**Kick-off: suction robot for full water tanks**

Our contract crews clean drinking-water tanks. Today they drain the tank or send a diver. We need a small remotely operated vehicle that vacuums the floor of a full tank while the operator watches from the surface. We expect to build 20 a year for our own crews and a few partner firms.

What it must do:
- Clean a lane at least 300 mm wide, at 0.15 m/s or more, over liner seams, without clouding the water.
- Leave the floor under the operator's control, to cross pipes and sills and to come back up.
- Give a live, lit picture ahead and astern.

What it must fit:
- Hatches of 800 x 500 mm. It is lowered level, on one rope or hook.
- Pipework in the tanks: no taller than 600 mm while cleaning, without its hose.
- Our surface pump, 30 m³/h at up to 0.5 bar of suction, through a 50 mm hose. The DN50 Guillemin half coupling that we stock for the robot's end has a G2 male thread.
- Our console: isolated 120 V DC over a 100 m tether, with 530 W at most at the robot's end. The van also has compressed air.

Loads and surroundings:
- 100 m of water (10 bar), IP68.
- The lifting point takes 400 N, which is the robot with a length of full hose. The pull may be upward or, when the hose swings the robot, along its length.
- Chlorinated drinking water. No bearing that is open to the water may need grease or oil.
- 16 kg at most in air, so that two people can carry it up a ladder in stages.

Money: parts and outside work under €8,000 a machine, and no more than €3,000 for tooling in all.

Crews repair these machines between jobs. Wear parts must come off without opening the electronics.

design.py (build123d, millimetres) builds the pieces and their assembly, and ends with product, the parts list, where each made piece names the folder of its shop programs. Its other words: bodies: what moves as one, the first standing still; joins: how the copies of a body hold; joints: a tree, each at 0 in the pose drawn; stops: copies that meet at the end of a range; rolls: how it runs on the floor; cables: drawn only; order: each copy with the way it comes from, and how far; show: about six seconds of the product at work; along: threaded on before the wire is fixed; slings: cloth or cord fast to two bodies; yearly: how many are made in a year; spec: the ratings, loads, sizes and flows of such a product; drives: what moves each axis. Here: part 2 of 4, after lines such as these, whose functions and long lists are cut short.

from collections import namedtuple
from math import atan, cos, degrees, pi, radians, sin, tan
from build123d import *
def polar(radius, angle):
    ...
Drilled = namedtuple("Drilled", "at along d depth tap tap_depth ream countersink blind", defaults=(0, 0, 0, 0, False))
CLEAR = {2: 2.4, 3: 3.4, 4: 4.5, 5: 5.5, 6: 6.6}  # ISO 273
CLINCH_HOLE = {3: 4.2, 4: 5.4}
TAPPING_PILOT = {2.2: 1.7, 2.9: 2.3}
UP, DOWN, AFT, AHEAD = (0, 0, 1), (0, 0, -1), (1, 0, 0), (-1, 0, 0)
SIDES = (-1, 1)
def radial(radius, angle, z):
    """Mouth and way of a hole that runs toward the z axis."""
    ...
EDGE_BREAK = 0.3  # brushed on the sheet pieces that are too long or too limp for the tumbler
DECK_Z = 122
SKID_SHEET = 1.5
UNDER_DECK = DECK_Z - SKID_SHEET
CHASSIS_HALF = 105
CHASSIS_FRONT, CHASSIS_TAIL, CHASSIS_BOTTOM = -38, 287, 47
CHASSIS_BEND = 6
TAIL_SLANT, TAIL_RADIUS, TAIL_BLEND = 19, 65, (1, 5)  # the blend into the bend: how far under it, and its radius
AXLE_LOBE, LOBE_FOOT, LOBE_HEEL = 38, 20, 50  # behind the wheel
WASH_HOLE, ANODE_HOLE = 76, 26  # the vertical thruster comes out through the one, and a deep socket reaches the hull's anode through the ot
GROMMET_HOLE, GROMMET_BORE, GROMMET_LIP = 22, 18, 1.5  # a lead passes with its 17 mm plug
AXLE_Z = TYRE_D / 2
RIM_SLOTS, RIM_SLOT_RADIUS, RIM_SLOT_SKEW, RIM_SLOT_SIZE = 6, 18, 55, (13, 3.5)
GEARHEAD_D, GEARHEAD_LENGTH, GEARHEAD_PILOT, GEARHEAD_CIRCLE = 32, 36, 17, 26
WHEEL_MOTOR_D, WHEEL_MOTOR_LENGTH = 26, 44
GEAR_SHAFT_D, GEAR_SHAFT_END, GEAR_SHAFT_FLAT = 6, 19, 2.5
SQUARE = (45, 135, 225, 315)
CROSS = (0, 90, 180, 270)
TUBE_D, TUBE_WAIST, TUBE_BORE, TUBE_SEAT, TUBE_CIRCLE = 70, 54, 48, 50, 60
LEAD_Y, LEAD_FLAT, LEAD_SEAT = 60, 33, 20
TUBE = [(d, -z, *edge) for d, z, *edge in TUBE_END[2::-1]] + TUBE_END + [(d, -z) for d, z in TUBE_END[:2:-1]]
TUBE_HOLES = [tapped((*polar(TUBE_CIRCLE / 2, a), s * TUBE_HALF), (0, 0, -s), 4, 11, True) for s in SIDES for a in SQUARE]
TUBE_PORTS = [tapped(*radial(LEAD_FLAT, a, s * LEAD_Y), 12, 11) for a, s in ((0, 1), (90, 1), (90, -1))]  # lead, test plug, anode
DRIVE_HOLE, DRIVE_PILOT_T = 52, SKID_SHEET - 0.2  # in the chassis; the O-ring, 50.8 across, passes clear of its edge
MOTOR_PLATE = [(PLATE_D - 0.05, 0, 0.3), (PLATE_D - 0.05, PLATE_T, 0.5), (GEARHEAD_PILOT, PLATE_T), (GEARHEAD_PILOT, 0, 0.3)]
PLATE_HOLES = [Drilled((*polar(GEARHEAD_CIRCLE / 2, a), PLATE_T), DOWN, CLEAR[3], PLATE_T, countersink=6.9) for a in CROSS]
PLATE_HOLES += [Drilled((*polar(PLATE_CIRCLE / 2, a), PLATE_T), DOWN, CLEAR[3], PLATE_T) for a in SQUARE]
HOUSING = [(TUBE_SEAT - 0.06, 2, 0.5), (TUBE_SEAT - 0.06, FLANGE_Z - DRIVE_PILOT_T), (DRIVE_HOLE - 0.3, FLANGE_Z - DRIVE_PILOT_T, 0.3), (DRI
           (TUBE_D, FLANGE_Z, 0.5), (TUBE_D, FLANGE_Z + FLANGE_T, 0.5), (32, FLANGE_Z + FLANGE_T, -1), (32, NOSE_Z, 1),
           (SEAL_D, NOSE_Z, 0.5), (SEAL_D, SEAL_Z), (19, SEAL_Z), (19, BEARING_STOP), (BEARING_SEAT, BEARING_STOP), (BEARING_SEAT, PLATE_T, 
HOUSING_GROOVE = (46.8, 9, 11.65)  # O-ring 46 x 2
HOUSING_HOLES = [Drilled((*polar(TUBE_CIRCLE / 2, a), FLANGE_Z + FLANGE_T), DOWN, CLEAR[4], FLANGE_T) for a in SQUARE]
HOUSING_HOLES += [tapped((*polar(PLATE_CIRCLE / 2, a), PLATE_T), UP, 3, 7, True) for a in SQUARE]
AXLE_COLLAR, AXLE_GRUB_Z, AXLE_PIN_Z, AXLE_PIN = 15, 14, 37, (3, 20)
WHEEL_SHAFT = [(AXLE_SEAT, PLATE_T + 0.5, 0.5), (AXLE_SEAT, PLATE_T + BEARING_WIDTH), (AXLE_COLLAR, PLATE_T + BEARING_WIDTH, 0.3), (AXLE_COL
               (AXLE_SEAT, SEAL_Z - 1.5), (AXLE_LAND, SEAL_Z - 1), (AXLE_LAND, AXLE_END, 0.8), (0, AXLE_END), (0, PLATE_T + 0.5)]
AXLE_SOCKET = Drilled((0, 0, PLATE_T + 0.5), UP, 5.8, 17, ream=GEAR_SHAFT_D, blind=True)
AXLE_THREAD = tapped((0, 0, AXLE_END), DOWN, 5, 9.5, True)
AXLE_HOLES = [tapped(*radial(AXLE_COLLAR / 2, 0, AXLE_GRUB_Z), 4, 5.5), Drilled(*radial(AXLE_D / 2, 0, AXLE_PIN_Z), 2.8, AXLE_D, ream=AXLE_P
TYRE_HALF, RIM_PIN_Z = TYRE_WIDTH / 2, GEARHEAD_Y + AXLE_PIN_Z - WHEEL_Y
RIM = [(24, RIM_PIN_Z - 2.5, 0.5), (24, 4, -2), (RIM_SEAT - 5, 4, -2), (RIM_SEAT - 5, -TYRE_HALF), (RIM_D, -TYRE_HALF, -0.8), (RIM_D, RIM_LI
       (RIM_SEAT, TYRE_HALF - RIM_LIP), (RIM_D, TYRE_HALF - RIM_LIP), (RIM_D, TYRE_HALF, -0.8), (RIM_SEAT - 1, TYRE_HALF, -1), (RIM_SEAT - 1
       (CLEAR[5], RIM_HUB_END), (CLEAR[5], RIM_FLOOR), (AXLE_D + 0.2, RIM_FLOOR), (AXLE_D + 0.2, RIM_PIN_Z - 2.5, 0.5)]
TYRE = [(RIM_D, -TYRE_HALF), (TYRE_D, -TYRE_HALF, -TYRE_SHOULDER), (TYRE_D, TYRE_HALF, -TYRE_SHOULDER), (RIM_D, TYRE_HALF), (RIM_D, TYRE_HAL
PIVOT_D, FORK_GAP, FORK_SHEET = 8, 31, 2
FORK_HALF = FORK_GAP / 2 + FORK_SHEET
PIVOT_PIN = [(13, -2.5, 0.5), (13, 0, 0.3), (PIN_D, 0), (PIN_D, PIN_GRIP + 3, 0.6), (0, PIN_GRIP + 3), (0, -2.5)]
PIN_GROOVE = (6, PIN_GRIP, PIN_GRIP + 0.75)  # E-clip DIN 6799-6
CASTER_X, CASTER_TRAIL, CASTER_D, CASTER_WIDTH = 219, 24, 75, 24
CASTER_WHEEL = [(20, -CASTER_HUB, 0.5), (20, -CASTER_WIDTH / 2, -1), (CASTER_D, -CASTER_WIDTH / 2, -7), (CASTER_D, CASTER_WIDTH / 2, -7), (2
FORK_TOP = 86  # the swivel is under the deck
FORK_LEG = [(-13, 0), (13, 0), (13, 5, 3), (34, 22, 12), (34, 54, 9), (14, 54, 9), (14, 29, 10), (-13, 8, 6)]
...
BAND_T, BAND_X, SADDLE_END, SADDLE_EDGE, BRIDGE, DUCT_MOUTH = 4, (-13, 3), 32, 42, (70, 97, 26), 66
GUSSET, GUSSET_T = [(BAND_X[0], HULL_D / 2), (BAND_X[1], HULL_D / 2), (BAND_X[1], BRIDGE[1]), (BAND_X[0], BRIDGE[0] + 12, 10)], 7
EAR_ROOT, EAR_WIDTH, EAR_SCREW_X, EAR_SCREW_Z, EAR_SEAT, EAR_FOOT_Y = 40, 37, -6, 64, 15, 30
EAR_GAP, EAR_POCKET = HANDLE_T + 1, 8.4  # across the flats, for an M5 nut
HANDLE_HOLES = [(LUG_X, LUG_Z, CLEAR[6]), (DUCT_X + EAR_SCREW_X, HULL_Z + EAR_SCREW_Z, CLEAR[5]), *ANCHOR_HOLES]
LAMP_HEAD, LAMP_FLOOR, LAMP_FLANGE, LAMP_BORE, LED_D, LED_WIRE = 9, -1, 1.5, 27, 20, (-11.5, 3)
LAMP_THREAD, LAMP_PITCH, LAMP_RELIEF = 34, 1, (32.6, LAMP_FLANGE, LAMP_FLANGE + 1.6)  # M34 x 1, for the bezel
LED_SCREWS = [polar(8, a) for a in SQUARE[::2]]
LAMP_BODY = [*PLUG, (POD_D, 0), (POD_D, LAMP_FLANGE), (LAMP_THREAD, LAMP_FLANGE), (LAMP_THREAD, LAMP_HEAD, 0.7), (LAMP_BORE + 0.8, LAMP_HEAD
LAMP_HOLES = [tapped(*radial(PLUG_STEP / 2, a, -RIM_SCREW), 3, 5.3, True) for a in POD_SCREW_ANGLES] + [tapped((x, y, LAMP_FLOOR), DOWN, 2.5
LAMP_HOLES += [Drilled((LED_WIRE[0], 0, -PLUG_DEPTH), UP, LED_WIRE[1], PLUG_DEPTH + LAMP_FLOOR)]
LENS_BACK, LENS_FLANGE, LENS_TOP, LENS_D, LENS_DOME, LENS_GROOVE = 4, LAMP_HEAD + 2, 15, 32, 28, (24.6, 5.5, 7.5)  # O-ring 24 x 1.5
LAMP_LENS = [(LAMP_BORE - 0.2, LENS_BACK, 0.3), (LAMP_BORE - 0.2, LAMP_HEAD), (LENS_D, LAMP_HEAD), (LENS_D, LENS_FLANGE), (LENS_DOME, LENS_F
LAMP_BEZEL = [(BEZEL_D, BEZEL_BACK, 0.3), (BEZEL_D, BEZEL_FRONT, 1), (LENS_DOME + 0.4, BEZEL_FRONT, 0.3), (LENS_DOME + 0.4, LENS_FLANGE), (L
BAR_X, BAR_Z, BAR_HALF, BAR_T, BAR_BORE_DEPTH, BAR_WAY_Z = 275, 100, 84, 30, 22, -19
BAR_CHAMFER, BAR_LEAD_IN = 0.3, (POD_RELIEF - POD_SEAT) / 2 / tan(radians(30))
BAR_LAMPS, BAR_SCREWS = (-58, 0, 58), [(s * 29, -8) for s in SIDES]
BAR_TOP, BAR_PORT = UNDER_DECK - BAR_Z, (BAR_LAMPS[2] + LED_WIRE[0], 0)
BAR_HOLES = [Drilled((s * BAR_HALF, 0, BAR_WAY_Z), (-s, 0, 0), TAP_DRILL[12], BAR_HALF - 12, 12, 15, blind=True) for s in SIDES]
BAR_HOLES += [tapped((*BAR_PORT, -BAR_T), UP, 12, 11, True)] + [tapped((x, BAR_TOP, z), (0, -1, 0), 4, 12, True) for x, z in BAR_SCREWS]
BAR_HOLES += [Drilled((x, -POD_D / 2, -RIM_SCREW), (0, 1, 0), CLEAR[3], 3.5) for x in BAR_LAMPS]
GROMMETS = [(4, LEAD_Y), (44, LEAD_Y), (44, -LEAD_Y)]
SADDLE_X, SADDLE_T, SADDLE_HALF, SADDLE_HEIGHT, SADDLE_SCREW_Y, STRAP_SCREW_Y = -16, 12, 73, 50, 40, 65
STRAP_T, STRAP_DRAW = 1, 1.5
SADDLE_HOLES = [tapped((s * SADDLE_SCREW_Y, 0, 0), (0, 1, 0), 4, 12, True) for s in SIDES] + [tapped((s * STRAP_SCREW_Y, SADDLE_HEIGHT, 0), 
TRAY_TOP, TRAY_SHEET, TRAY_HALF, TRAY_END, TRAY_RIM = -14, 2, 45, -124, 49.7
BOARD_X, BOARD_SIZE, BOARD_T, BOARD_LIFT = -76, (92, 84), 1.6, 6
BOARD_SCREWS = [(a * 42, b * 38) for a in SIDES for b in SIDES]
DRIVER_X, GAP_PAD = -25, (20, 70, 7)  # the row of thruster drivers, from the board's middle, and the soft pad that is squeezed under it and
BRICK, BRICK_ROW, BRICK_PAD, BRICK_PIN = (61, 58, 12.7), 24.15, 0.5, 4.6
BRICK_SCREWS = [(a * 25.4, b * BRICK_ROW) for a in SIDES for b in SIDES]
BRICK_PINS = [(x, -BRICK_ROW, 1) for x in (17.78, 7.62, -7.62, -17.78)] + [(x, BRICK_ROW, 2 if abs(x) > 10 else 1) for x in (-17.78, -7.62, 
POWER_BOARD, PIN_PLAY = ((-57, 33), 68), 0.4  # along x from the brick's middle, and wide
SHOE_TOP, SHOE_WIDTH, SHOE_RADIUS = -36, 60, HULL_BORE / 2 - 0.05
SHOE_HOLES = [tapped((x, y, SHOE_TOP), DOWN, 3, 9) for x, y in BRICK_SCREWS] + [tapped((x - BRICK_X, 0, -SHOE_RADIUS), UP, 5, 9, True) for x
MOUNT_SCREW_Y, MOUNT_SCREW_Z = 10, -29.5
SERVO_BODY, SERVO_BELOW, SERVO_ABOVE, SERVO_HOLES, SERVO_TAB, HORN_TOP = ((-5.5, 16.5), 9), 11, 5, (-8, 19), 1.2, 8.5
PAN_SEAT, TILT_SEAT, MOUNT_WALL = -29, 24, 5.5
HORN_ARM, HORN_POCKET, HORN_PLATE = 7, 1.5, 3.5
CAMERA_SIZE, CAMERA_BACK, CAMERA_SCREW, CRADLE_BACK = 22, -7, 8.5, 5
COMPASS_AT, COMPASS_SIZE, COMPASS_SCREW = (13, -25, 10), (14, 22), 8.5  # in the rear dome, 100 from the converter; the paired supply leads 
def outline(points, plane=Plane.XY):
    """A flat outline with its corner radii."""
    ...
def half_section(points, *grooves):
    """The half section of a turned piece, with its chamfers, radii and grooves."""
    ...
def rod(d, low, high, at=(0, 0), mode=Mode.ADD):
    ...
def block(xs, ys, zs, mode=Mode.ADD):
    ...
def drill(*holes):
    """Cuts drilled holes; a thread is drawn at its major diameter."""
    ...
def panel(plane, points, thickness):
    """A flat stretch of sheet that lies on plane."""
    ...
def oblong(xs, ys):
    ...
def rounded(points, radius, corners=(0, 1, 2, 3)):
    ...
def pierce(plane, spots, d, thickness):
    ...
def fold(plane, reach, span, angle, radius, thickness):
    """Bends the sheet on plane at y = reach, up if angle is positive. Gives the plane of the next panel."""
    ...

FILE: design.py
def edges_broken(blank, thickness):
    """A sheet piece with its cut outline broken on both faces."""
    with BuildPart() as piece:
        add(blank)
        skins = [face for face in piece.faces() if 2 * face.area / face.outer_wire().length > thickness]
        rims = [edge for face in skins for edge in face.outer_wire().edges()]
        chamfer([edge for edge in rims if sum(map(edge.is_same, rims)) == 1], EDGE_BREAK)
    return piece.part


def setback(angle, radius, thickness):
    return (radius + thickness) * tan(radians(angle / 2))


def turned(points, grooves=(), holes=()):
    with BuildPart() as piece:
        revolve(half_section(points, *grooves), Axis.Z)
        drill(*holes)
    return piece.part


def tube(outside, bore, length):
    with BuildPart() as piece:
        with BuildSketch():
            Circle(outside / 2)
            Circle(bore / 2, mode=Mode.SUBTRACT)
        extrude(amount=length)
    return piece.part


def place(origin, way=UP, x=None):
    return Location(Plane(origin=origin, x_dir=x, z_dir=way))


def stub_way(side):
    return Vector(*polar(cos(radians(STUB_DIP)), side * STUB_AZIMUTH), -sin(radians(STUB_DIP)))


# ======== Skid


def chassis_blank():
    reach = CHASSIS_HALF - CHASSIS_BEND - SKID_SHEET
    top = DECK_Z - CHASSIS_BEND - SKID_SHEET
    axle, bottom = top - AXLE_Z, top - CHASSIS_BOTTOM
    deck, span = Plane.XY.offset(-SKID_SHEET), (CHASSIS_FRONT, CHASSIS_TAIL)
    with BuildPart() as chassis:
        panel(deck, oblong(span, (0, reach)), SKID_SHEET)
        side = fold(deck, reach, span, -90, CHASSIS_BEND, SKID_SHEET)
        panel(side, [(CHASSIS_FRONT, 0), (CHASSIS_TAIL, 0), (CHASSIS_TAIL, *TAIL_BLEND), (CHASSIS_TAIL - TAIL_SLANT, bottom, TAIL_RADIUS), (LOBE_HEEL, bottom, 10), (LOBE_FOOT, axle + AXLE_LOBE, AXLE_LOBE - 1), (CHASSIS_FRONT, axle + AXLE_LOBE, AXLE_LOBE - 1)], SKID_SHEET)
        pierce(side, [(0, axle)], DRIVE_HOLE, SKID_SHEET)
        pierce(side, [(x, axle + y) for x, y in (polar(TUBE_CIRCLE / 2, a) for a in SQUARE)], CLEAR[4], SKID_SHEET)
        mirror(about=Plane.XZ)
        pierce(deck, [(HULL_X, 0)], WASH_HOLE, SKID_SHEET)
        pierce(deck, [(PORTS["anode"][0], 0)], ANODE_HOLE, SKID_SHEET)
        pierce(deck, GROMMETS, GROMMET_HOLE, SKID_SHEET)
        pierce(deck, TOWER_SCREWS + [(x, 0) for x in BRACKET_SCREWS] + [(CASTER_X + x, y) for x, y in BLOCK_SCREWS] + [(BAR_X + z, y) for y, z in BAR_SCREWS], CLEAR[4], SKID_SHEET)
        pierce(deck, [(x, s * y) for s in SIDES for x, y in ((SADDLE_X, SADDLE_SCREW_Y), (DUCT_X + EAR_SCREW_X, EAR_FOOT_Y))], CLEAR[4], SKID_SHEET)
    return chassis.part


def make_chassis():
    return edges_broken(chassis_blank(), SKID_SHEET)


def make_tower():
    t = r = TOWER_SHEET
    crown_back, eave_back = setback(TOWER_SLOPE, r, t), setback(90 - TOWER_SLOPE, r, t)
    crown = TOWER_CROWN - crown_back
    slope = (TOWER_HALF - TOWER_CROWN) / cos(radians(TOWER_SLOPE)) - crown_back - eave_back
    eave = TOWER_Z - (TOWER_HALF - TOWER_CROWN) * tan(radians(TOWER_SLOPE)) - eave_back
    drop, foot_reach = eave - DECK_Z - r - t, TOWER_HALF - r - t
    horn, span, top = TOWER_FRONT - TOWER_HORN + 4, (TOWER_HORN, TOWER_REAR), Plane.XY.offset(-t)
    x, z = TOWER_FIRST_HOLE
    holes = [(x + c * TOWER_PITCH, eave - z - row * TOWER_PITCH) for c in range(3) for row in range(1 if c == 1 else TOWER_ROWS)]
    with BuildPart() as tower:
        panel(top, [(TOWER_NOSE, 0), (HANDLE_SLOT[0], 0), (HANDLE_SLOT[0], HANDLE_SLOT[1] / 2, 6), (TOWER_REAR, HANDLE_SLOT[1] / 2, 3), (TOWER_REAR, crown), (SHOULDER_NOSE, crown), (TOWER_NOSE, crown - 12, 10)], t)
        shoulder = fold(top, crown, (SHOULDER_NOSE, TOWER_REAR), -TOWER_SLOPE, r, t)
        panel(shoulder, [(SHOULDER_NOSE, 0), (TOWER_REAR, 0), (TOWER_REAR, slope), (TOWER_HORN, slope)], t)
        pierce(shoulder, [(SHOULDER_FIRST_HOLE[0], SHOULDER_FIRST_HOLE[1] + k * SHOULDER_PITCH) for k in range(3)], TOWER_HOLE, t)
        side = fold(shoulder, slope, span, TOWER_SLOPE - 90, r, t)
        panel(side, [(TOWER_HORN, 0), (TOWER_REAR, 0), (TOWER_REAR, drop), (TOWER_HORN, drop), (TOWER_HORN, drop - 7, 3), (TOWER_FRONT, drop - horn, 15), (TOWER_FRONT, horn, 15), (TOWER_HORN, 7, 3)], t)
        pierce(side, holes, TOWER_HOLE, t)
        for face, flared in ((side, (FLARE_Z[0] - eave, FLARE_Z[1] - eave)), (shoulder, (-SHOULDER_FLARE[1], -SHOULDER_FLARE[0]))):
            flare = fold(Plane(face.origin, -face.y_dir, face.z_dir), TOWER_REAR, flared, FLARE_ANGLE, r, t)
            panel(flare, rounded(oblong(flared, (0, FLARE_LENGTH)), 7, (2, 3)), t)
        foot = fold(side, drop, span, -90, r, t)
        panel(foot, rounded(oblong(span, (0, foot_reach - TOWER_FOOT_Y)), 4, (2, 3)), t)
        pierce(foot, [(x, foot_reach - y) for x, y in TOWER_SCREWS if y > 0], CLINCH_HOLE[4], t)
        mirror(about=Plane.XZ)
        pierce(top, [(RISER_X + x, y) for x, y in RISER_SCREWS], CLEAR[4], t)
    return tower.part


def make_upright():
    t, half = UPRIGHT_SHEET, UPRIGHT_WIDTH / 2
    reach = LIFT_Z - TOWER_Z + (LIFT_HALF - TOWER_CROWN) * tan(radians(TOWER_SLOPE)) - setback(90 - TOWER_SLOPE, t, t)
    web = Plane((0, 0, 0), AFT, (0, 1, 0))
    with BuildPart() as upright:
        panel(web, rounded(oblong((-half, half), (-half - 1, reach)), half - 1, (0, 1)), t)
        pierce(web, [(0, 0)], LIFT_DRAIN, t)
        foot = fold(web, reach, (-half, half), 90 - TOWER_SLOPE, t, t)
        panel(foot, rounded(oblong((-half, half), (0, UPRIGHT_FOOT)), 4, (2, 3)), t)
    return upright.part


def make_shoulder_plate():
    length, width = SHOULDER_PLATE
    with BuildPart() as plate:
        panel(Plane.XY, rounded(oblong((-length / 2, length / 2), (-width / 2, width / 2)), 6), TOWER_SHEET)
    return plate.part


def make_lifting_bar():
    return tube(LIFT_D, LIFT_D - 2 * LIFT_WALL, 2 * LIFT_HALF)


def eye_plate(width, rise, hole, thickness, tab=0, tab_depth=0):
    with BuildPart() as plate:
        with BuildSketch():
            Rectangle(width, rise, align=(Align.CENTER, Align.MIN))
            if tab:
                Rectangle(tab, tab_depth, align=(Align.CENTER, Align.MAX))
            with Locations((0, rise)):
                Circle(width / 2)
                Circle(hole / 2, mode=Mode.SUBTRACT)
        extrude(amount=thickness)
    return plate.part


def make_lifting_eye():
    return eye_plate(EYE_D, EYE_RISE, EYE_HOLE, EYE_T)


def make_saddle():
    with BuildPart() as saddle:
        with BuildSketch():
            add(outline(rounded(oblong((-SADDLE_HALF, SADDLE_HALF), (0, SADDLE_HEIGHT)), 2)))
            with Locations((0, HULL_Z - DECK_Z)):
                Circle(HULL_D / 2, mode=Mode.SUBTRACT)
        extrude(amount=SADDLE_T / 2, both=True)
        drill(*SADDLE_HOLES)
    return saddle.part


def strap_blank():
    t, span = STRAP_T, (-SADDLE_T / 2, SADDLE_T / 2)
    drop, knee = HULL_Z - DECK_Z - SADDLE_HEIGHT - STRAP_DRAW, HULL_D / 2 + 2 * t
    foot = Plane.XY.offset(-drop)
    with BuildPart() as strap:
        panel(foot, rounded(oblong(span, (-SADDLE_HALF, -knee)), 3, (0, 1)), t)
        pierce(foot, [(0, -STRAP_SCREW_Y)], CLEAR[4], t)
        leg = fold(foot, -knee, span, 90, t, t)
        panel(leg, oblong(span, (0, drop - 2 * t)), t)
        leg = fold(leg, drop - 2 * t, span, -180, HULL_D / 2, t)
        panel(leg, oblong(span, (0, drop - 2 * t)), t)
        foot = fold(leg, drop - 2 * t, span, 90, t, t)
        panel(foot, rounded(oblong(span, (0, SADDLE_HALF - knee)), 3, (2, 3)), t)
        pierce(foot, [(0, STRAP_SCREW_Y - knee)], CLEAR[4], t)
    return strap.part


def make_strap():
    return edges_broken(strap_blank(), STRAP_T)


# ======== Wheel drives and caster


def make_drive_tube():
    with BuildPart() as drive_tube:
        revolve(half_section(TUBE), Axis.Z)
        for port in TUBE_PORTS:
            with Locations(Plane(port.at, UP, port.along)):
                block((-LEAD_SEAT / 2, LEAD_SEAT / 2), (-20, 20), (-5, 0), Mode.SUBTRACT)
        drill(*TUBE_HOLES, *TUBE_PORTS)
    return drive_tube.part


def make_bearing_housing():
    return turned(HOUSING, [HOUSING_GROOVE], HOUSING_HOLES)


def make_motor_plate():
    return turned(MOTOR_PLATE, holes=PLATE_HOLES)


def make_wheel_shaft():
    return turned(WHEEL_SHAFT, holes=[AXLE_SOCKET, AXLE_THREAD, *AXLE_HOLES])


def make_rim():
    with BuildPart() as rim:
        revolve(half_section(RIM), Axis.Z)
        with BuildSketch():
            with PolarLocations(RIM_SLOT_RADIUS, RIM_SLOTS, 10):
                SlotOverall(*RIM_SLOT_SIZE, rotation=RIM_SLOT_SKEW)
        extrude(amount=TYRE_HALF, mode=Mode.SUBTRACT)
        block((-AXLE_PIN[1] / 2 - 0.4, AXLE_PIN[1] / 2 + 0.4), (-1.6, 1.6), (-TYRE_HALF, RIM_PIN_Z + 2), Mode.SUBTRACT)
    return rim.part


def make_tyre():
    return turned(TYRE)


def make_gearmotor():
    with BuildPart() as motor:
        rod(WHEEL_MOTOR_D, -GEARHEAD_LENGTH - WHEEL_MOTOR_LENGTH, -GEARHEAD_LENGTH)
        rod(GEARHEAD_D, -GEARHEAD_LENGTH, 0)
        rod(GEARHEAD_PILOT - 0.04, 0, 2)
        rod(GEAR_SHAFT_D + 0.04, -6, 2, mode=Mode.SUBTRACT)
        for angle in CROSS:
            rod(3, -5.5, 0, polar(GEARHEAD_CIRCLE / 2, angle), Mode.SUBTRACT)
    return motor.part


def flatted_shaft(d, low, high, flat, flat_from):
    with BuildPart() as shaft:
        revolve(half_section([(d - 0.02, low), (d - 0.02, high, 0.3), (0, high), (0, low)]), Axis.Z)
        block((flat, d), (-d, d), (flat_from, high), Mode.SUBTRACT)
    return shaft.part


def make_gearmotor_shaft():
    return flatted_shaft(GEAR_SHAFT_D, -6, GEAR_SHAFT_END, GEAR_SHAFT_FLAT, 8)


def fork(web, leg, leg_holes, web_holes, web_hole):
    """A channel under z = 0 whose two legs carry a pivot pin. leg_holes: x, z, diameter."""
    t, top = FORK_SHEET, Plane.XY.offset(-FORK_SHEET)
    with BuildPart() as channel:
        panel(top, oblong(web, (0, FORK_GAP / 2 - t)), t)
        side = fold(top, FORK_GAP / 2 - t, web, -90, t, t)
        panel(side, leg, t)
        for x, z, d in leg_holes:
            pierce(side, [(x, -z - 2 * t)], d, t)
        mirror(about=Plane.XZ)
        pierce(top, [(x, 0) for x in web_holes], web_hole, t)
    return channel.part


def make_caster_fork():
    return fork((FORK_LEG[0][0], FORK_LEG[1][0]), FORK_LEG, [(CASTER_TRAIL, CASTER_D / 2 - FORK_TOP, PIVOT_D)], [0], CLEAR[6])


def make_caster_stem():
    return turned(CASTER_STEM, holes=STEM_THREADS)


def make_caster_block():
    return turned(CASTER_BLOCK, holes=BLOCK_HOLES)


def make_caster_wheel():
    return turned(CASTER_WHEEL)


def make_pivot_pin():
    return turned(PIVOT_PIN, [PIN_GROOVE])


# ======== Hood and suction path


def make_arm_bracket():
    z = ARM_Z - UNDER_DECK
    return fork(BRACKET_WEB, BRACKET_LEG, [(ARM_X, z, PIVOT_D)] + [(ARM_X + STOP_X, z + s * STOP_Z, CLEAR[4]) for s in SIDES], BRACKET_SCREWS, CLINCH_HOLE[4])


def make_stop_post():
    return turned(STOP_POST, holes=STOP_THREADS)


def make_hood_arm():
    with BuildPart() as arm:
        extrude(outline(ARM), ARM_WIDTH / 2, both=True)
        with Locations((0, 0), ARM_NOSE):
            Hole(PIVOT_D / 2)
    return arm.part


def hood_blank():
    t, reach, span = HOOD_SHEET, HOOD_LENGTH / 2 - 2 * HOOD_SHEET, (-HOOD_WIDTH / 2, HOOD_WIDTH / 2)
    top = Plane.XY.offset(-t)
    with BuildPart() as hood:
        panel(top, oblong((-reach, reach), span), t)
        front = fold(Plane(top.origin, (0, 1, 0), UP), reach, span, -FRONT_LIP_ANGLE, t, t)
        panel(front, rounded(oblong(span, (0, FRONT_LIP)), 2, (2, 3)), t)
        rear = fold(Plane(top.origin, (0, -1, 0), UP), reach, span, -90, t, t)
        panel(rear, rounded(oblong(span, (0, HOOD_DEPTH - 2 * t)), 2, (2, 3)), t)
        pierce(rear, [(u, SKIRT_DROP - 2 * t) for u in SKIRT_SCREWS], CLEAR[3], t)
        pierce(top, [(PORT_X, s * PORT_Y) for s in SIDES], PORT_HOLE, t)
        pierce(top, [(PORT_X + x, s * PORT_Y + y) for s in SIDES for x, y in NOZZLE_SCREWS], CLINCH_HOLE[3], t)
        pierce(top, POSTS, CLEAR[4], t)
        pierce(top, VANE_SCREWS, CLEAR[3], t)
        with Locations(*[(HOOD_PIN_X, s * (FORK_HALF - FORK_SHEET / 2), -t / 2) for s in SIDES]):
            Box(LUG_TAB + 0.2, FORK_SHEET + 0.2, t, mode=Mode.SUBTRACT)
    return hood.part


def make_hood():
    return edges_broken(hood_blank(), HOOD_SHEET)


def make_hood_lug():
    return eye_plate(2 * HOOD_PIN_RISE, HOOD_PIN_RISE, PIVOT_D, FORK_SHEET, LUG_TAB, HOOD_SHEET)


def make_hood_end():
    t, width = HOOD_SHEET, HOOD_WIDTH / 2 - END_Y
    foot, web, rise = Plane((0, 0, 0), AHEAD, UP), END_WEB / 2, HOOD_DEPTH - 3 * t - 0.3
    with BuildPart() as end:
        panel(foot, [(-END_FOOT / 2, -width, 2), (END_FOOT / 2, -width, 2), (END_FOOT / 2, -4 * t, 2), (web, -4 * t, 1), (web, -2 * t), (-web, -2 * t), (-web, -4 * t, 1), (-END_FOOT / 2, -4 * t, 2)], t)
        pierce(foot, [(s * POST_X, END_Y - POST_Y) for s in SIDES], CLEAR[4], t)
        wall = fold(foot, -2 * t, (-web, web), 90, t, t)
        panel(wall, [(-web, 0), (web, 0), (END_WEB_TOP / 2, rise, 2), (-END_WEB_TOP / 2, rise, 2)], t)
        pierce(wall, [(s * POST_X, HOOD_DEPTH - 3 * t - RUNNER_SCREW_DROP) for s in SIDES], CLEAR[3], t)
    return end.part


def make_hood_spacer():
    return turned(SPACER)


def make_runner():
    """A plate that hangs under y = 0, with a ramp at both ends of its sole."""
    (front, back), sole = RUNNER_X, RUNNER_GAP - HOOD_ROOM
    toe = (sole + RUNNER_TOE, RUNNER_TOE / 2)
    with BuildPart() as runner:
        extrude(outline([(front, 0), (front, *toe), (front + RUNNER_RAMP, sole, RUNNER_RAMP), (back - RUNNER_RAMP, sole, RUNNER_RAMP), (back, *toe), (back, 0)]), RUNNER_T / 2, both=True)
        drill(*RUNNER_HOLES, *ROLLER_HOLES)
    return runner.part


def make_roller():
    return turned(ROLLER)


def vane_band(width, half=VANE_HALF):
    """The outline of a band that follows the vane."""
    def edge(offset):
        bow, nose = (VANE_BOW + offset,), (VANE_NOSE - offset,)
        return [(vane_x(y, offset), y, *radius) for y, radius in ((-half, ()), (-PORT_Y, bow), (0, nose), (PORT_Y, bow), (half, ()))]

    return edge(width / 2) + edge(-width / 2)[::-1]


def vane_blank():
    with BuildPart() as blank:
        panel(Plane.XY.offset(-VANE_HEIGHT), vane_band(VANE_T), VANE_HEIGHT)
    return blank.part


def make_vane():
    with BuildPart() as vane:
        add(vane_blank())
        extrude(outline(vane_band(BRUSH_BACK[0], VANE_HALF + 4), Plane.XY.offset(-VANE_HEIGHT)), BRUSH_BACK[1], dir=UP, mode=Mode.SUBTRACT)
        drill(*VANE_HOLES)
    return vane.part


def make_brush():
    with BuildPart() as brush:
        panel(Plane.XY.offset(-VANE_HEIGHT), vane_band(BRUSH_BACK[0] + 0.04), BRUSH_BACK[1])
        panel(Plane.XY.offset(-HOOD_ROOM), vane_band(BRISTLES_T), HOOD_ROOM - VANE_HEIGHT)
    return brush.part


def make_skirt():
    with BuildPart() as skirt:
        panel(Plane.XY, rounded(oblong((-SKIRT_LENGTH / 2, SKIRT_LENGTH / 2), (-SKIRT_DOWN, SKIRT_UP)), 2), SKIRT_T)
        pierce(Plane.XY, [(u, 0) for u in SKIRT_SCREWS], CLEAR[3], SKIRT_T)
    return skirt.part


def skirt_strip_blank():
    with BuildPart() as blank:
        panel(Plane.XY, rounded(oblong((-SKIRT_LENGTH / 2, SKIRT_LENGTH / 2), (-STRIP_WIDTH / 2, STRIP_WIDTH / 2)), 2), STRIP_T)
    return blank.part


def make_skirt_strip():
    with BuildPart() as strip:
        add(edges_broken(skirt_strip_blank(), STRIP_T))
        drill(*STRIP_HOLES)
    return strip.part


def make_nozzle_gasket():
    with BuildPart() as gasket:
        rod(NOZZLE_FLANGE_D, 0, GASKET_T)
        pierce(Plane.XY, [(0, 0)], PORT_HOLE, GASKET_T)
        pierce(Plane.XY, NOZZLE_SCREWS, CLEAR[3], GASKET_T)
    return gasket.part


def make_nozzle_flange():
    return turned(NOZZLE_FLANGE, holes=NOZZLE_HOLES)

def make_nozzle():
    return tube(SPIGOT_D, SPIGOT_BORE, NOZZLE_LENGTH)


def hose(side):
    """Corrugated hose with plain ends, from the cuff on its nozzle to the cuff on its stub."""
    start, way = Vector(HOOD_X + PORT_X, side * PORT_Y, NOZZLE_TOP + CUFF_SOCKET), -stub_way(side)
    end = Vector(RISER_X, 0, TOWER_Z + STUB_Z) - way * (STUB_END + CUFF_SOCKET)
    path = Spline([p - start for p in (start, *[Vector(x, side * y, z) for x, y, z in HOSE_RUN], end)], tangents=(UP, way), tangent_scalars=(1, 1))
    ribs = round(path.length / HOSE_PITCH)

    def ring(at, along, d):
        return Edge.make_circle(d / 2, Plane(at, Vector(0, 1, 0).cross(along), along))

    def wall(plain, stations):
        foot = [ring(Vector(0, 0, z), Vector(UP), plain) for z in (CUFF_SEAT - CUFF_SOCKET, 0)]
        head = [ring(end - start + way * s, way, plain) for s in (0, CUFF_SOCKET - CUFF_SEAT)]
        return foot + [ring(path @ (k / ribs), path % (k / ribs), d) for k, d in stations] + head

    outside = wall(HOSE_END, [(k + f, d) for k in range(ribs) for f, d in ((0.12, HOSE_ROOT), (0.3, HOSE_D), (0.7, HOSE_D), (0.88, HOSE_ROOT))])
    inside = wall(HOSE_BORE, [(k + 0.5, HOSE_BORE) for k in range(ribs)])
    rings = outside + inside[::-1] + outside[:1]
    return Solid(Shell([Face.make_surface_from_curves(a, b) for a, b in zip(rings, rings[1:])]))


def make_left_hose():
    return hose(-1)


def make_right_hose():
    return hose(1)


def make_hose_cuff():
    return turned(CUFF)


def make_hose_clamp():
    out = CUFF_D / 2 + CLAMP_T
    with BuildPart() as clamp:
        rod(2 * out, -CLAMP_WIDTH / 2, CLAMP_WIDTH / 2)
        for side in SIDES:
            rod(10, -CLAMP_WIDTH / 2, CLAMP_WIDTH / 2, (out + 3.5, side * 9))
        with Locations(Plane((out + 4, 0, 0), AFT, (0, 1, 0))):
            rod(6, -20, 14)
            with BuildSketch(Plane((out + 4, 14, 0), AFT, (0, 1, 0))):
                RegularPolygon(5, 6, major_radius=False)
        extrude(amount=4)
        rod(CUFF_D - 0.3, -CLAMP_WIDTH, CLAMP_WIDTH, mode=Mode.SUBTRACT)
    return clamp.part


def make_riser():
    with BuildPart() as riser:
        rod(RISER_D, 0, RISER_LENGTH)
        rod(RISER_BORE, 0, RISER_LENGTH, mode=Mode.SUBTRACT)
        drill(*[Drilled(Vector(0, 0, STUB_Z) + stub_way(s) * 55, -stub_way(s), STUB_HOLE, 36) for s in SIDES], *RISER_HOLES)
    return riser.part


def make_riser_floor():
    return turned(RISER_FLOOR, holes=RISER_FLOOR_HOLES)


def make_riser_stub():
    with BuildPart() as stub:
        revolve(half_section(RISER_STUB), Axis.Z)
        split(bisect_by=Plane((0, 0, STUB_START), z_dir=(sin(radians(STUB_DIP)), 0, cos(radians(STUB_DIP)))))
    return stub.part


def make_riser_collar():
    return turned(RISER_COLLAR, holes=COLLAR_HOLES)


def make_coupling():
    """Guillemin half coupling DN50 (EN 14420-8) with its two claws."""
    with BuildPart() as coupling:
        revolve(half_section([(G2_D, -G2_LENGTH, 1.5), (G2_D, 0), (NECK_D, 0, 1), (NECK_D, 7), (78, 7, 1), (78, 15, 1), (66, 15), (66, 19), (70, 19), (70, 25, 0.5), (50, 25, 1), (50, -G2_LENGTH, 1)]), Axis.Z)
        claw = half_section([(69, 14), (78, 14), (78, 44, 1), (66, 44), (66, 39), (71, 39), (71, 22), (69, 22)])
        for angle in (95, 275):
            revolve(claw.rotate(Axis.Z, angle), Axis.Z, 80)
    return coupling.part


def bag_wall(angle):
    """A place on the stowed bag's outside, facing outward."""
    x, y = polar(BAG_D / 2, angle)
    return place((x, y, BAG_BOSS_Z), (x, y, 0))


def make_bag_cage():
    count, d, radius = CAGE_DRAINS
    with BuildPart() as cage:
        revolve(half_section(CAGE), Axis.Z)
        with PolarLocations(radius, count):
            Hole(d / 2)
        for angle, (boss, _) in ((0, BAG_BOSS), (BAG_VALVE_ANGLE, BAG_VALVE)):
            with BuildSketch(Plane((0, 0, CAGE_HEIGHT), UP, (*polar(1, angle), 0))):
                SlotCenterToCenter(2 * (CAGE_HEIGHT - BAG_BOSS_Z), boss + 0.6)
            extrude(amount=CAGE_D, mode=Mode.SUBTRACT)
    return cage.part


def make_ballast_bag():
    """Its moulded collar is stretched over the neck, between the cage's floor and the coupling's flange."""
    def ring(inset):
        outer, neck, throat, low, top = BAG_D - 2 * inset, NECK_D - BAG_STRETCH + 2 * inset, BAG_THROAT + 2 * inset, CAGE_WALL + inset, BAG_TOP - inset
        return half_section([(outer, low, inset - BAG_ROUND), (outer, top, inset - BAG_ROUND), (throat, top, -1), (throat, BAG_COLLAR - inset), (neck, BAG_COLLAR - inset), (neck, low)])

    with BuildPart() as bag:
        revolve(ring(0), Axis.Z)
        revolve(ring(BAG_WALL), Axis.Z, mode=Mode.SUBTRACT)
        with Locations(bag_wall(BAG_VALVE_ANGLE)):
            rod(BAG_VALVE[0], -BAG_WALL - 2, BAG_VALVE[1])
        with Locations(bag_wall(0)):
            rod(BAG_BOSS[0], -BAG_WALL - 2, BAG_BOSS[1])
            rod(5, -BAG_WALL - 2, BAG_BOSS[1], mode=Mode.SUBTRACT)
    return bag.part


# ======== Hull


def make_hull():
    with BuildPart() as hull:
        revolve(half_section(HULL), Axis.Z)
        with Locations(Plane.YZ):
            rod(TUNNEL_HOLE, -HULL_D, HULL_D, mode=Mode.SUBTRACT)
        with BuildSketch(*[Plane((0, s * (HULL_D / 2 - KEY_DEPTH), KEY_X - HULL_X), UP, (0, s, 0)) for s in SIDES]):
            SlotOverall(*KEY_SIZE)
        extrude(amount=KEY_DEPTH, mode=Mode.SUBTRACT)
        drill(*[Drilled(*radial(HULL_D / 2, 180, x - HULL_X), *DRAW_SEAT) for x in DRAW_X], *HULL_HOLES, *HULL_PORTS)
    return hull.part


def make_tunnel():
    with BuildPart() as tunnel:
        rod(TUNNEL_D, 0, TUNNEL_LENGTH)
        rod(TUNNEL_BORE, 0, TUNNEL_LENGTH, mode=Mode.SUBTRACT)
        drill(*TUNNEL_HOLES)
    return tunnel.part


def make_pod_web():
    with BuildPart() as web:
        with BuildSketch():
            with Locations((sum(WEB_X) / 2 - WAY_X, 0)):
                SlotOverall(WEB_X[1] - WEB_X[0], WEB_T)
        extrude(amount=WEB_BAR / 2, both=True)
        with Locations(Plane.YZ):
            for side, d in zip(SIDES, (HULL_D, POD_D)):
                rod(d, WEB_X[0] - WAY_X - 1, WEB_X[1] - WAY_X + 1, (0, side * (WEB_GAP + d) / 2), Mode.SUBTRACT)
        drill(*WEB_HOLES)
    return web.part


def make_pod():
    return turned(POD, holes=POD_HOLES)


def make_port_boss():
    return turned(PORT_BOSS, holes=[BOSS_THREAD])


def make_handle_lug():
    return eye_plate(2 * LUG_RADIUS, LUG_Z - LUG_FOOT, CLEAR[6], LUG_T)


def make_handle():
    with BuildPart() as handle:
        extrude(outline([(x - LUG_X, z - LUG_Z, r) for x, z, r in HANDLE]), HANDLE_T / 2, both=True)
        for x, z, d in HANDLE_HOLES:
            with Locations((x - LUG_X, z - LUG_Z)):
                Hole(d / 2)
    return handle.part


def make_duct_pair():
    """Two ducts on a half band; the two halves are drawn round the hull, and their lower ears stand on the deck."""
    centres = [polar(POD_RADIUS, s * (90 - POD_ANGLES[0])) for s in SIDES]
    ear, band = HULL_Z - DECK_Z, HULL_D + 2 * BAND_T
    with BuildPart() as ducts:
        with Locations(Plane.YZ):
            rod(band, BAND_X[0], SADDLE_END)
        block((BAND_X[1], DUCT_LENGTH), (0, SADDLE_EDGE), (-ear, ear), Mode.SUBTRACT)
        block((-DUCT_LENGTH, DUCT_LENGTH), (-ear, EAR_GAP / 2), (-ear, ear), Mode.SUBTRACT)
        for side in SIDES:
            extrude(outline([(EAR_GAP / 2, side * EAR_ROOT), (EAR_WIDTH, side * EAR_ROOT), (EAR_WIDTH, side * ear, 3), (EAR_GAP / 2, side * ear, 1)], Plane.YZ.offset(BAND_X[0])), BAND_X[1] - BAND_X[0], dir=AFT)
        block((2, SADDLE_END), BRIDGE[:2], (-BRIDGE[2] / 2, BRIDGE[2] / 2))
        extrude(outline(GUSSET), GUSSET_T / 2, both=True)
        for y, z in centres:
            with Locations(Plane.YZ):
                rod(DUCT_MOUTH, 0.5, DUCT_LENGTH, (y, z), Mode.SUBTRACT)
            revolve(half_section(DUCT).moved(place((0, y, z), AFT, (0, 1, 0))), Axis((0, y, z), AFT))
        with Locations(Plane.YZ):
            rod(HULL_D, -DUCT_LENGTH, 2 * DUCT_LENGTH, mode=Mode.SUBTRACT)
        with BuildSketch(Plane((KEY_X - DUCT_X, HULL_D / 2 - KEY_DEPTH + 0.3, 0), AFT, (0, 1, 0))):
            SlotOverall(KEY_SIZE[0] - 1, KEY_SIZE[1] - 0.3)
        extrude(amount=KEY_DEPTH)
        inward = (0, -1, 0)
        drill(Drilled((EAR_SCREW_X, EAR_WIDTH, EAR_SCREW_Z), inward, CLEAR[5], EAR_WIDTH), Drilled((EAR_SCREW_X, EAR_WIDTH, EAR_SCREW_Z), inward, 9.5, EAR_WIDTH - EAR_SEAT),
              Drilled((EAR_SCREW_X, EAR_WIDTH, -EAR_SCREW_Z), inward, CLEAR[5], EAR_WIDTH), *[Drilled((EAR_SCREW_X, EAR_FOOT_Y, s * ear), (0, 0, -s), 5, 8) for s in SIDES])
        with BuildSketch(Plane((EAR_SCREW_X, EAR_SEAT, -EAR_SCREW_Z), UP, (0, 1, 0))):
            RegularPolygon(EAR_POCKET / 2, 6, major_radius=False)
        extrude(amount=EAR_WIDTH - EAR_SEAT, mode=Mode.SUBTRACT)
    return ducts.part


def make_end_ring():
    with BuildPart() as ring:
        revolve(half_section(END_RING, RING_GROOVE, DOME_GROOVE, RING_RELIEF), Axis.Z)
        for side in SIDES:
            block((-20, 20), (side * PRY_FLAT, side * HULL_D), (0, RING_FLANGE), Mode.SUBTRACT)
        drill(*RING_HOLES)
    return ring.part


def make_dome_nut():
    return turned(DOME_NUT, holes=NUT_HOLES)


def make_dome():
    with BuildPart() as dome:
        with Locations((0, 0, DOME_Z)):
            Sphere(DOME_D / 2, 0, 90, align=None)
        rod(DOME_D, DOME_SEAT, DOME_Z)
        rod(DOME_FLANGE[0], DOME_SEAT, NUT_LIP)
        with Locations((0, 0, DOME_Z)):
            Sphere(DOME_D / 2 - DOME_WALL, 0, 90, align=None, mode=Mode.SUBTRACT)
        rod(DOME_D - 2 * DOME_WALL, DOME_SEAT, DOME_Z, mode=Mode.SUBTRACT)
    return dome.part


# ======== Thrusters and lamps


def make_coupling_can():
    return turned(CAN, [PLUG_GROOVE, CAN_RELIEF], [*CAN_HOLES, CAN_LOCK_HOLE])


def make_motor_carrier():
    return turned(CARRIER, holes=[*CARRIER_HOLES, CARRIER_LOCK_HOLE])


def make_outer_rotor():
    return turned(OUTER_ROTOR, holes=ROTOR_HOLES)


def make_tail_cone():
    return turned(TAIL_CONE, holes=CONE_HOLES)


def make_propeller_shaft():
    return turned(PROP_SHAFT, holes=[PROP_THREAD, *PROP_SHAFT_HOLES])


def foil(chord):
    """A blade's section: two arcs with round edges, alike both ways so that it pulls astern as well."""
    x, y = (chord - BLADE_EDGE) / 2, BLADE_EDGE / 2
    with BuildSketch() as section:
        with BuildLine():
            for s in SIDES:
                ThreePointArc((s * x, s * y), (0, s * BLADE_T / 2), (-s * x, s * y))
                ThreePointArc((s * x, -s * y), (s * chord / 2, 0), (s * x, s * y))
        make_face()
    return section.sketch


def propeller(hand):
    d, low, high = PROP_HUB
    with BuildPart() as blade:
        for radius, chord in BLADE:
            with BuildSketch(Plane((radius, 0, (low + high) / 2 - 0.5), (0, 1, 0), AFT)):
                add(foil(chord), rotation=hand * degrees(atan(PROP_PITCH / (2 * pi * radius))))
        loft()
        rod(PROP_D, low, high, mode=Mode.INTERSECT)
    with BuildPart() as screw:
        revolve(half_section([(d, low, 0.4), (d, high, -2.5), (0, high), (0, low)]), Axis.Z)
        with PolarLocations(0, PROP_BLADES, 30):
            add(blade.part)
        rod(JOURNAL_D + 0.2, low, PROP_SHAFT_END, mode=Mode.SUBTRACT)
        rod(CLEAR[3], low, high, mode=Mode.SUBTRACT)
        block((-PROP_PIN[1] / 2 - 0.3, PROP_PIN[1] / 2 + 0.3), (-1.1, 1.1), (low, PROP_PIN_Z + 1.4), Mode.SUBTRACT)
    return screw.part


def make_right_propeller():
    return propeller(1)


def make_left_propeller():
    return propeller(-1)


def make_thruster_motor():
    with BuildPart() as motor:
        revolve(half_section([(MOTOR_D, -MOTOR_LENGTH, 1), (MOTOR_D, 0, 0.5), (MOTOR_PILOT - 0.04, 0), (MOTOR_PILOT - 0.04, 1.5), (MOTOR_SHAFT_D + 0.04, 1.5), (MOTOR_SHAFT_D + 0.04, -20), (0, -20), (0, -MOTOR_LENGTH)]), Axis.Z)
        for side in SIDES:
            rod(3, -4.5, 0, (0, side * MOTOR_SCREW_Y), Mode.SUBTRACT)
    return motor.part


def make_thruster_motor_shaft():
    return flatted_shaft(MOTOR_SHAFT_D, -20, 11, MOTOR_SHAFT_FLAT, 3)


def make_bush():
    bore, outside, flange, length = BUSH
    return turned([(outside + BUSH_PRESS, -length, 0.3), (outside + BUSH_PRESS, 0), (flange, 0), (flange, 1), (bore, 1), (bore, -length)])


def make_lift_pod():
    return turned(LIFT_POD, holes=[LIFT_POD_PORT, *LIFT_POD_HOLES])


def tunnel_ring(flange):
    """A ring with four spokes that plugs an end of the tunnel, under z = 0; the tunnel's screws go into the two wide spokes."""
    revolve(half_section([(TUNNEL_BORE - 0.5, -GUARD_DEPTH, 0.6), (TUNNEL_BORE - 0.5, 0), (flange, 0), (flange, GUARD_TOP, -1), (GUARD_BORE, GUARD_TOP, -1), (GUARD_BORE, -GUARD_DEPTH)]), Axis.Z)
    for length, width in ((GUARD_BORE + 1, GUARD_SPOKE / 2), (GUARD_SPOKE, GUARD_BORE + 1)):
        block((-length / 2, length / 2), (-width / 2, width / 2), (-GUARD_DEPTH, GUARD_TOP))


def make_thruster_guard():
    with BuildPart() as guard:
        tunnel_ring(TUNNEL_D)
        rod(GUARD_HUB[0][0], -GUARD_DEPTH, GUARD_HUB[0][1], mode=Mode.SUBTRACT)
        revolve(half_section(GUARD_HUB), Axis.Z)
        drill(*RING_PILOTS)
    return guard.part


def make_lift_spider():
    """Drawn upside down. The lift pod stands in its cup, and four long ribs steady it in the tunnel."""
    rib, reach, floor = GUARD_SPOKE / 4, GUARD_BORE / 2 + 0.5, -SPIDER_SEAT
    with BuildPart() as spider:
        tunnel_ring(SPIDER_FLANGE)
        revolve(half_section([(TUNNEL_BORE - 0.5, -SPIDER_RIBS, 0.6), (TUNNEL_BORE - 0.5, SPIDER_HOOP - SPIDER_RIBS), (GUARD_BORE - 1, SPIDER_HOOP - SPIDER_RIBS), (GUARD_BORE - 1, -SPIDER_RIBS)]), Axis.Z)
        block((-reach, reach), (-rib, rib), (-SPIDER_RIBS, 0))
        block((-rib, rib), (-reach, reach), (-SPIDER_RIBS, 0))
        revolve(half_section([(SPIDER_CUP, -GUARD_DEPTH), (SPIDER_CUP, floor + SPIDER_FLOOR_T, -2), (0, floor + SPIDER_FLOOR_T), (0, -GUARD_DEPTH)]), Axis.Z)
        revolve(half_section([(POD_D + 2.3, -SPIDER_RIBS), (POD_D + 0.3, 2 - SPIDER_RIBS), (POD_D + 0.3, floor), (0, floor), (0, -SPIDER_RIBS)]), Axis.Z, mode=Mode.SUBTRACT)
        pierce(Plane.XY.offset(floor), [(0, 0)], 19, SPIDER_FLOOR_T)
        pierce(Plane.XY.offset(floor), [(s * SPIDER_SCREW_X, 0) for s in SIDES], CLEAR[3], SPIDER_FLOOR_T)
        drill(*RING_PILOTS)
    return spider.part


def make_motor_plug():
    length, width, height = MOTOR_PLUG
    with BuildPart() as plug:
        extrude(outline([(-length / 2, -width / 2), (length / 2 - 1.5, -width / 2), (length / 2, 1.5 - width / 2), (length / 2, width / 2), (-length / 2, width / 2)]), -height)
    return plug.part


def make_lamp_body():
    return turned(LAMP_BODY, [PLUG_GROOVE, LAMP_RELIEF], LAMP_HOLES)


def make_lamp_lens():
    return turned(LAMP_LENS, [LENS_GROOVE])


def make_lamp_bezel():
    return turned(LAMP_BEZEL)


def make_lamp_bar():
    with BuildPart() as bar:
        extrude(outline(rounded(oblong((-BAR_HALF, BAR_HALF), (-POD_D / 2, BAR_TOP)), 5, (0, 1))), -BAR_T)
        seat = turned([(POD_SEAT, -BAR_BORE_DEPTH), (POD_SEAT, -RELIEF_DEPTH - BAR_LEAD_IN), (POD_RELIEF, -RELIEF_DEPTH), (POD_RELIEF, 0), (0, 0), (0, -BAR_BORE_DEPTH)])
        with Locations(*[(x, 0) for x in BAR_LAMPS]):
            add(seat, mode=Mode.SUBTRACT)
        chamfer(bar.edges().filter_by(GeomType.CIRCLE).filter_by(lambda edge: edge.is_closed).group_by(Axis.Z)[-1], BAR_CHAMFER)
        drill(*BAR_HOLES)
    return bar.part


def make_led():
    with BuildPart() as led:
        rod(LED_D, 0, 1.6)
        with Locations((0, 0, 1.6)):
            Box(7, 7, 0.7, rotation=(0, 0, SQUARE[0]), align=(Align.CENTER, Align.CENTER, Align.MIN))
        revolve(half_section([(6, 2.3), (6, 4.2, -1.8), (0, 4.2), (0, 2.3)]), Axis.Z)
        pierce(Plane.XY, LED_SCREWS, 2.8, 1.6)
    return led.part


# ======== Trays, boards and cameras


def make_tray():
    t = TRAY_SHEET
    deck, reach, start = Plane((0, 0, TRAY_TOP - t), (0, -1, 0), UP), -RING_DEPTH - 2 * t, TRAY_TOP - 2 * t
    with BuildPart() as tray:
        panel(deck, rounded(oblong((-TRAY_HALF, TRAY_HALF), (TRAY_END, reach)), 3, (0, 1)), t)
        pierce(deck, [(y, BOARD_X + x) for x, y in BOARD_SCREWS], CLINCH_HOLE[3], t)
        flange = fold(deck, reach, (-TRAY_HALF, TRAY_HALF), -90, t, t)
        with BuildSketch(flange):
            Rectangle(2 * TRAY_HALF, TRAY_RIM, align=(Align.CENTER, Align.MIN))
            with Locations((0, start)):
                Circle(TRAY_RIM, mode=Mode.INTERSECT)
        extrude(amount=t)
        pierce(flange, [(y, start - z) for z, y in TRAY_SCREWS] + [(s * MOUNT_SCREW_Y, start - MOUNT_SCREW_Z) for s in SIDES], CLEAR[3], t)
    return tray.part


def bare_board():
    with BuildPart() as board:
        with BuildSketch():
            RectangleRounded(*BOARD_SIZE, 2)
            with Locations(*BOARD_SCREWS):
                Circle(1.6, mode=Mode.SUBTRACT)
        extrude(amount=BOARD_T)
    return board.part


def make_drive_board():
    return bare_board()


def make_control_board():
    return bare_board()


def make_gap_pad():
    with BuildPart() as pad:
        Box(*GAP_PAD, align=(Align.CENTER, Align.CENTER, Align.MIN))
    return pad.part


def make_power_board():
    """Its parts hang on the brick's side, so it is drawn upside down."""
    span, width = POWER_BOARD
    with BuildPart() as board:
        panel(Plane.XY, rounded(oblong(span, (-width / 2, width / 2)), 2), BOARD_T)
        pierce(Plane.XY, BRICK_SCREWS, 3.2, BOARD_T)
        for x, y, d in BRICK_PINS:
            pierce(Plane.XY, [(x, -y)], d + PIN_PLAY, BOARD_T)
    return board.part

def make_converter():
    length, width, height = BRICK
    with BuildPart() as brick:
        panel(Plane.XY, rounded(oblong((-length / 2, length / 2), (-width / 2, width / 2)), 2), height)
        for x, y, d in BRICK_PINS:
            rod(d, height, height + BRICK_PIN, (x, y))
        for spot in BRICK_SCREWS:
            rod(6, height, height + BRICK_PAD, spot)
            rod(CLEAR[3], 0, height + BRICK_PAD, spot, Mode.SUBTRACT)
    return brick.part


def make_heat_shoe():
    with BuildPart() as shoe:
        with BuildSketch(Plane.YZ):
            Circle(SHOE_RADIUS)
            with Locations((0, SHOE_TOP)):
                Rectangle(SHOE_WIDTH, SHOE_RADIUS, align=(Align.CENTER, Align.MAX), mode=Mode.INTERSECT)
        extrude(amount=BRICK[0] / 2, both=True)
        drill(*SHOE_HOLES)
    return shoe.part


# Servo frames, from the dome's centre: tabs on z = 0, output along z
PAN_SERVO = place((0, 0, PAN_SEAT), UP, AHEAD)
TILT_SERVO = place((0, TILT_SEAT, 0), (0, -1, 0), UP)


def servo_seat(servo):
    """Cuts the window and the pilot holes for a servo."""
    (front, back), width = SERVO_BODY
    with Locations(servo):
        block((front - 0.2, back + 0.2), (-width / 2 - 0.2, width / 2 + 0.2), (-SERVO_BELOW - 1, 0.1), Mode.SUBTRACT)
        for x in SERVO_HOLES:
            rod(TAPPING_PILOT[2.2], -MOUNT_WALL - 3, 0.1, (x, 0), Mode.SUBTRACT)


def horn_shape(play, low, high, mode):
    rod(7 + 2 * play, low, high, mode=mode)
    block((-2 - play, 2 + play), (0, HORN_ARM + play), (low, high), mode)


def horn_seat(servo):
    """Cuts the pocket that keys a piece on a servo's horn."""
    with Locations(servo):
        horn_shape(0.15, HORN_TOP - HORN_POCKET - 0.1, HORN_TOP, Mode.SUBTRACT)
        rod(CLEAR[2], HORN_TOP, HORN_TOP + HORN_PLATE, mode=Mode.SUBTRACT)


def tray_foot():
    """The block by which a camera mount is screwed to its tray."""
    face = -RING_DEPTH - DOME_Z
    block((face, face + 10), (-14, 14), (MOUNT_SCREW_Z - 5, MOUNT_SCREW_Z + 5))
    drill(*[Drilled((face, s * MOUNT_SCREW_Y, MOUNT_SCREW_Z), AFT, TAPPING_PILOT[2.9], 10) for s in SIDES])
    return face


def tilt_post(foot):
    extrude(outline(rounded(oblong((-7.5, 7.5), (foot, 22.5)), 4, (2, 3)), Plane.XZ.offset(-TILT_SEAT)), MOUNT_WALL, dir=(0, 1, 0))
    servo_seat(TILT_SERVO)


def make_pan_mount():
    with BuildPart() as mount:
        face = tray_foot()
        block((face + 5, 11.5), (-7.5, 7.5), (PAN_SEAT - MOUNT_WALL, PAN_SEAT))
        servo_seat(PAN_SERVO)
    return mount.part


def make_pan_yoke():
    low = PAN_SEAT + HORN_TOP - HORN_POCKET
    with BuildPart() as yoke:
        panel(Plane.XY.offset(low), [(-7.5, -9.5, 4), (7.5, -9.5, 4), (7.5, TILT_SEAT + MOUNT_WALL), (-7.5, TILT_SEAT + MOUNT_WALL)], HORN_PLATE)
        tilt_post(low)
        horn_seat(PAN_SERVO)
    return yoke.part


def make_rear_mount():
    """The servo's post stands on the right, and the heading sensor's on the left, aft of the driver's way to the servo."""
    low, (x, y, z), (width, height) = MOUNT_SCREW_Z + 1, COMPASS_AT, COMPASS_SIZE
    front, back, top = x - width / 2, x + width / 2, z + height / 2
    with BuildPart() as mount:
        face = tray_foot()
        panel(Plane.XY.offset(low), [(face + 10, -14), (face + 10, 14), (-7.5, TILT_SEAT + MOUNT_WALL), (7.5, TILT_SEAT + MOUNT_WALL), (7.5, 18, 4), (-11, 0, 8), (7.5, -18, 4), (7.5, y), (-7.5, y)], MOUNT_WALL)
        tilt_post(low)
        extrude(outline([(-7.5, low), (7.5, low), (7.5, low + MOUNT_WALL), (back, z - height / 2, 8), (back, top, 2), (front, top, 2), (front, -12, 6), (-7.5, low + MOUNT_WALL)], Plane.XZ.offset(-y)), MOUNT_WALL, dir=(0, 1, 0))
        drill(*[Drilled((x, y, z + s * COMPASS_SCREW), (0, 1, 0), TAPPING_PILOT[2.2], MOUNT_WALL + 0.5) for s in SIDES])
    return mount.part


def make_heading_sensor():
    with BuildPart() as sensor:
        with BuildSketch():
            RectangleRounded(*COMPASS_SIZE, 1.5)
        extrude(amount=BOARD_T)
        block((-2.6, 2.6), (-1.9, 1.9), (BOARD_T, BOARD_T + 1.1))
        pierce(Plane.XY, [(0, s * COMPASS_SCREW) for s in SIDES], 2.4, BOARD_T)
    return sensor.part


def make_camera_cradle():
    half, face = CAMERA_SIZE / 2, TILT_SEAT - HORN_TOP + HORN_POCKET
    with BuildPart() as cradle:
        extrude(outline(rounded(oblong((CAMERA_BACK - CRADLE_BACK, CAMERA_BACK), (-half, half)), 2, (0, 3)), Plane.XZ.offset(-face)), face + half, dir=(0, -1, 0))
        extrude(outline([(CAMERA_BACK, -half), (4, -half, 4), (7, 0, 8), (4, half, 4), (CAMERA_BACK, half)], Plane.XZ.offset(-face)), HORN_PLATE, dir=(0, -1, 0))
        horn_seat(TILT_SERVO)
        drill(Drilled((CAMERA_BACK, 0, 0), AHEAD, 7, CRADLE_BACK), *[Drilled((CAMERA_BACK, s * CAMERA_SCREW, s * CAMERA_SCREW), AHEAD, TAPPING_PILOT[2.2], CRADLE_BACK) for s in SIDES])
    return cradle.part


def make_camera():
    with BuildPart() as camera:
        with BuildSketch():
            RectangleRounded(CAMERA_SIZE, CAMERA_SIZE, 1.5)
        extrude(amount=1.6)
        pierce(Plane.XY, [(s * CAMERA_SCREW, s * CAMERA_SCREW) for s in SIDES], 2.4, 1.6)
    return camera.part


def make_camera_lens():
    return turned([(14, 1.6), (14, 10), (12, 10), (12, 15), (14, 15), (14, 20, 0.6), (10, 20), (8, 19), (0, 19), (0, 1.6)])


def make_servo():
    (front, back), width = SERVO_BODY
    with BuildPart() as servo:
        block((front, back), (-width / 2, width / 2), (-SERVO_BELOW, SERVO_ABOVE))
        block((SERVO_HOLES[0] - 2.2, SERVO_HOLES[1] + 2.2), (-width / 2, width / 2), (0, SERVO_TAB))
        pierce(Plane.XY, [(x, 0) for x in SERVO_HOLES], 2.3, SERVO_TAB)
        rod(4.04, 0, SERVO_ABOVE, mode=Mode.SUBTRACT)
    return servo.part


def make_servo_horn():
    with BuildPart() as horn:
        rod(4, 0, HORN_TOP)
        horn_shape(0, HORN_TOP - 2, HORN_TOP, Mode.ADD)
        rod(2, HORN_TOP - 5.5, HORN_TOP, mode=Mode.SUBTRACT)
    return horn.part


# ======== Standard parts and fittings


def hexagon(flats, low, high, mode=Mode.ADD):
    with BuildSketch(Plane.XY.offset(low)) as sides:
        RegularPolygon(flats / 2, 6, major_radius=False)
    extrude(sides.sketch, high - low, mode=mode)


def screw(d, length, head, key=0):
    """head: its half section from the shank outward; key: across the flats of its socket."""
    top = head[-1][1]
    with BuildPart() as fastener:
        revolve(half_section([(d, -length, 0.12 * d), *head, (0, top), (0, -length)]), Axis.Z)
        if key:
            hexagon(key, top - 0.6 * key, top, Mode.SUBTRACT)
        else:
            for xs, ys in (((-0.5, 0.5), (-0.1, 0.1)), ((-0.1, 0.1), (-0.5, 0.5))):
                block([d * x for x in xs], [d * y for y in ys], (top - 0.45 * d, top), Mode.SUBTRACT)
    return fastener.part


def button_screw(d, length):  # ISO 7380
    across, key, high = {3: (5.7, 2), 4: (7.6, 2.5), 5: (9.5, 3), 6: (10.5, 4)}[d] + (0.55 * d,)
    return screw(d, length, [(d, 0), (across, 0), (across, 0.15 * high), (0.9 * across, 0.42 * high), (0.7 * across, 0.75 * high), (0.45 * across, high)], key)


def cap_screw(d, length):  # ISO 4762
    across, key = {3: (5.5, 2.5), 5: (8.5, 4)}[d]
    return screw(d, length, [(d, 0), (across, 0), (across, d, 0.1 * d)], key)


def shoulder_screw(d, length):  # ISO 7379
    across, high, key, thread_d, thread_length = {6: (10, 4.5, 3, 5, 9.5)}[d]
    return screw(thread_d, length + thread_length, [(thread_d, -length), (d - 0.02, -length), (d - 0.02, 0), (across, 0), (across, high, 0.5)], key)


def pan_screw(d, length):  # ISO 7045
    return screw(d, length, [(d, 0), (2 * d, 0), (2 * d, 0.37 * d), (1.2 * d, 0.82 * d)])


def countersunk_screw(d, length):  # ISO 10642
    return screw(d, length, [(d, -0.62 * d), (2.24 * d, 0)], 2)


def set_screw(d, length):  # ISO 4026
    return screw(d, length, [(d, 0)], d / 2)


def tapping_screw(d, length):
    with BuildPart() as fastener:
        revolve(half_section([(0.2 * d, -length), (d, 0.8 * d - length), (d, 0), (1.9 * d, 0), (1.9 * d, 0.48 * d), (1.25 * d, 0.83 * d), (0, 0.83 * d), (0, -length)]), Axis.Z)
    return fastener.part


def lock_nut(d):  # ISO 10511
    flats, body, top = {4: (7, 3.2, 5), 5: (8, 4.7, 6.2), 6: (10, 5.2, 7)}[d]
    with BuildPart() as nut:
        hexagon(flats, 0, body)
        revolve(half_section([(0.94 * flats, body), (0.8 * flats, top), (0, top), (0, body)]), Axis.Z)
        rod(d, 0, top, mode=Mode.SUBTRACT)
    return nut.part


def clinch_nut(d):
    across, high = {3: (6.3, 1.5), 4: (7.9, 2)}[d]
    return turned([(CLINCH_HOLE[d], -0.9), (CLINCH_HOLE[d], 0), (across, 0), (across, high), (d, high), (d, -0.9)])


def insert(d, length):
    return turned([(d + 1, -length), (d + 1, 0), (d, 0), (d, -length)])


def dowel(d, length):  # ISO 2338
    return turned([(d, 0, d / 10), (d, length, d / 10), (0, length), (0, 0)])
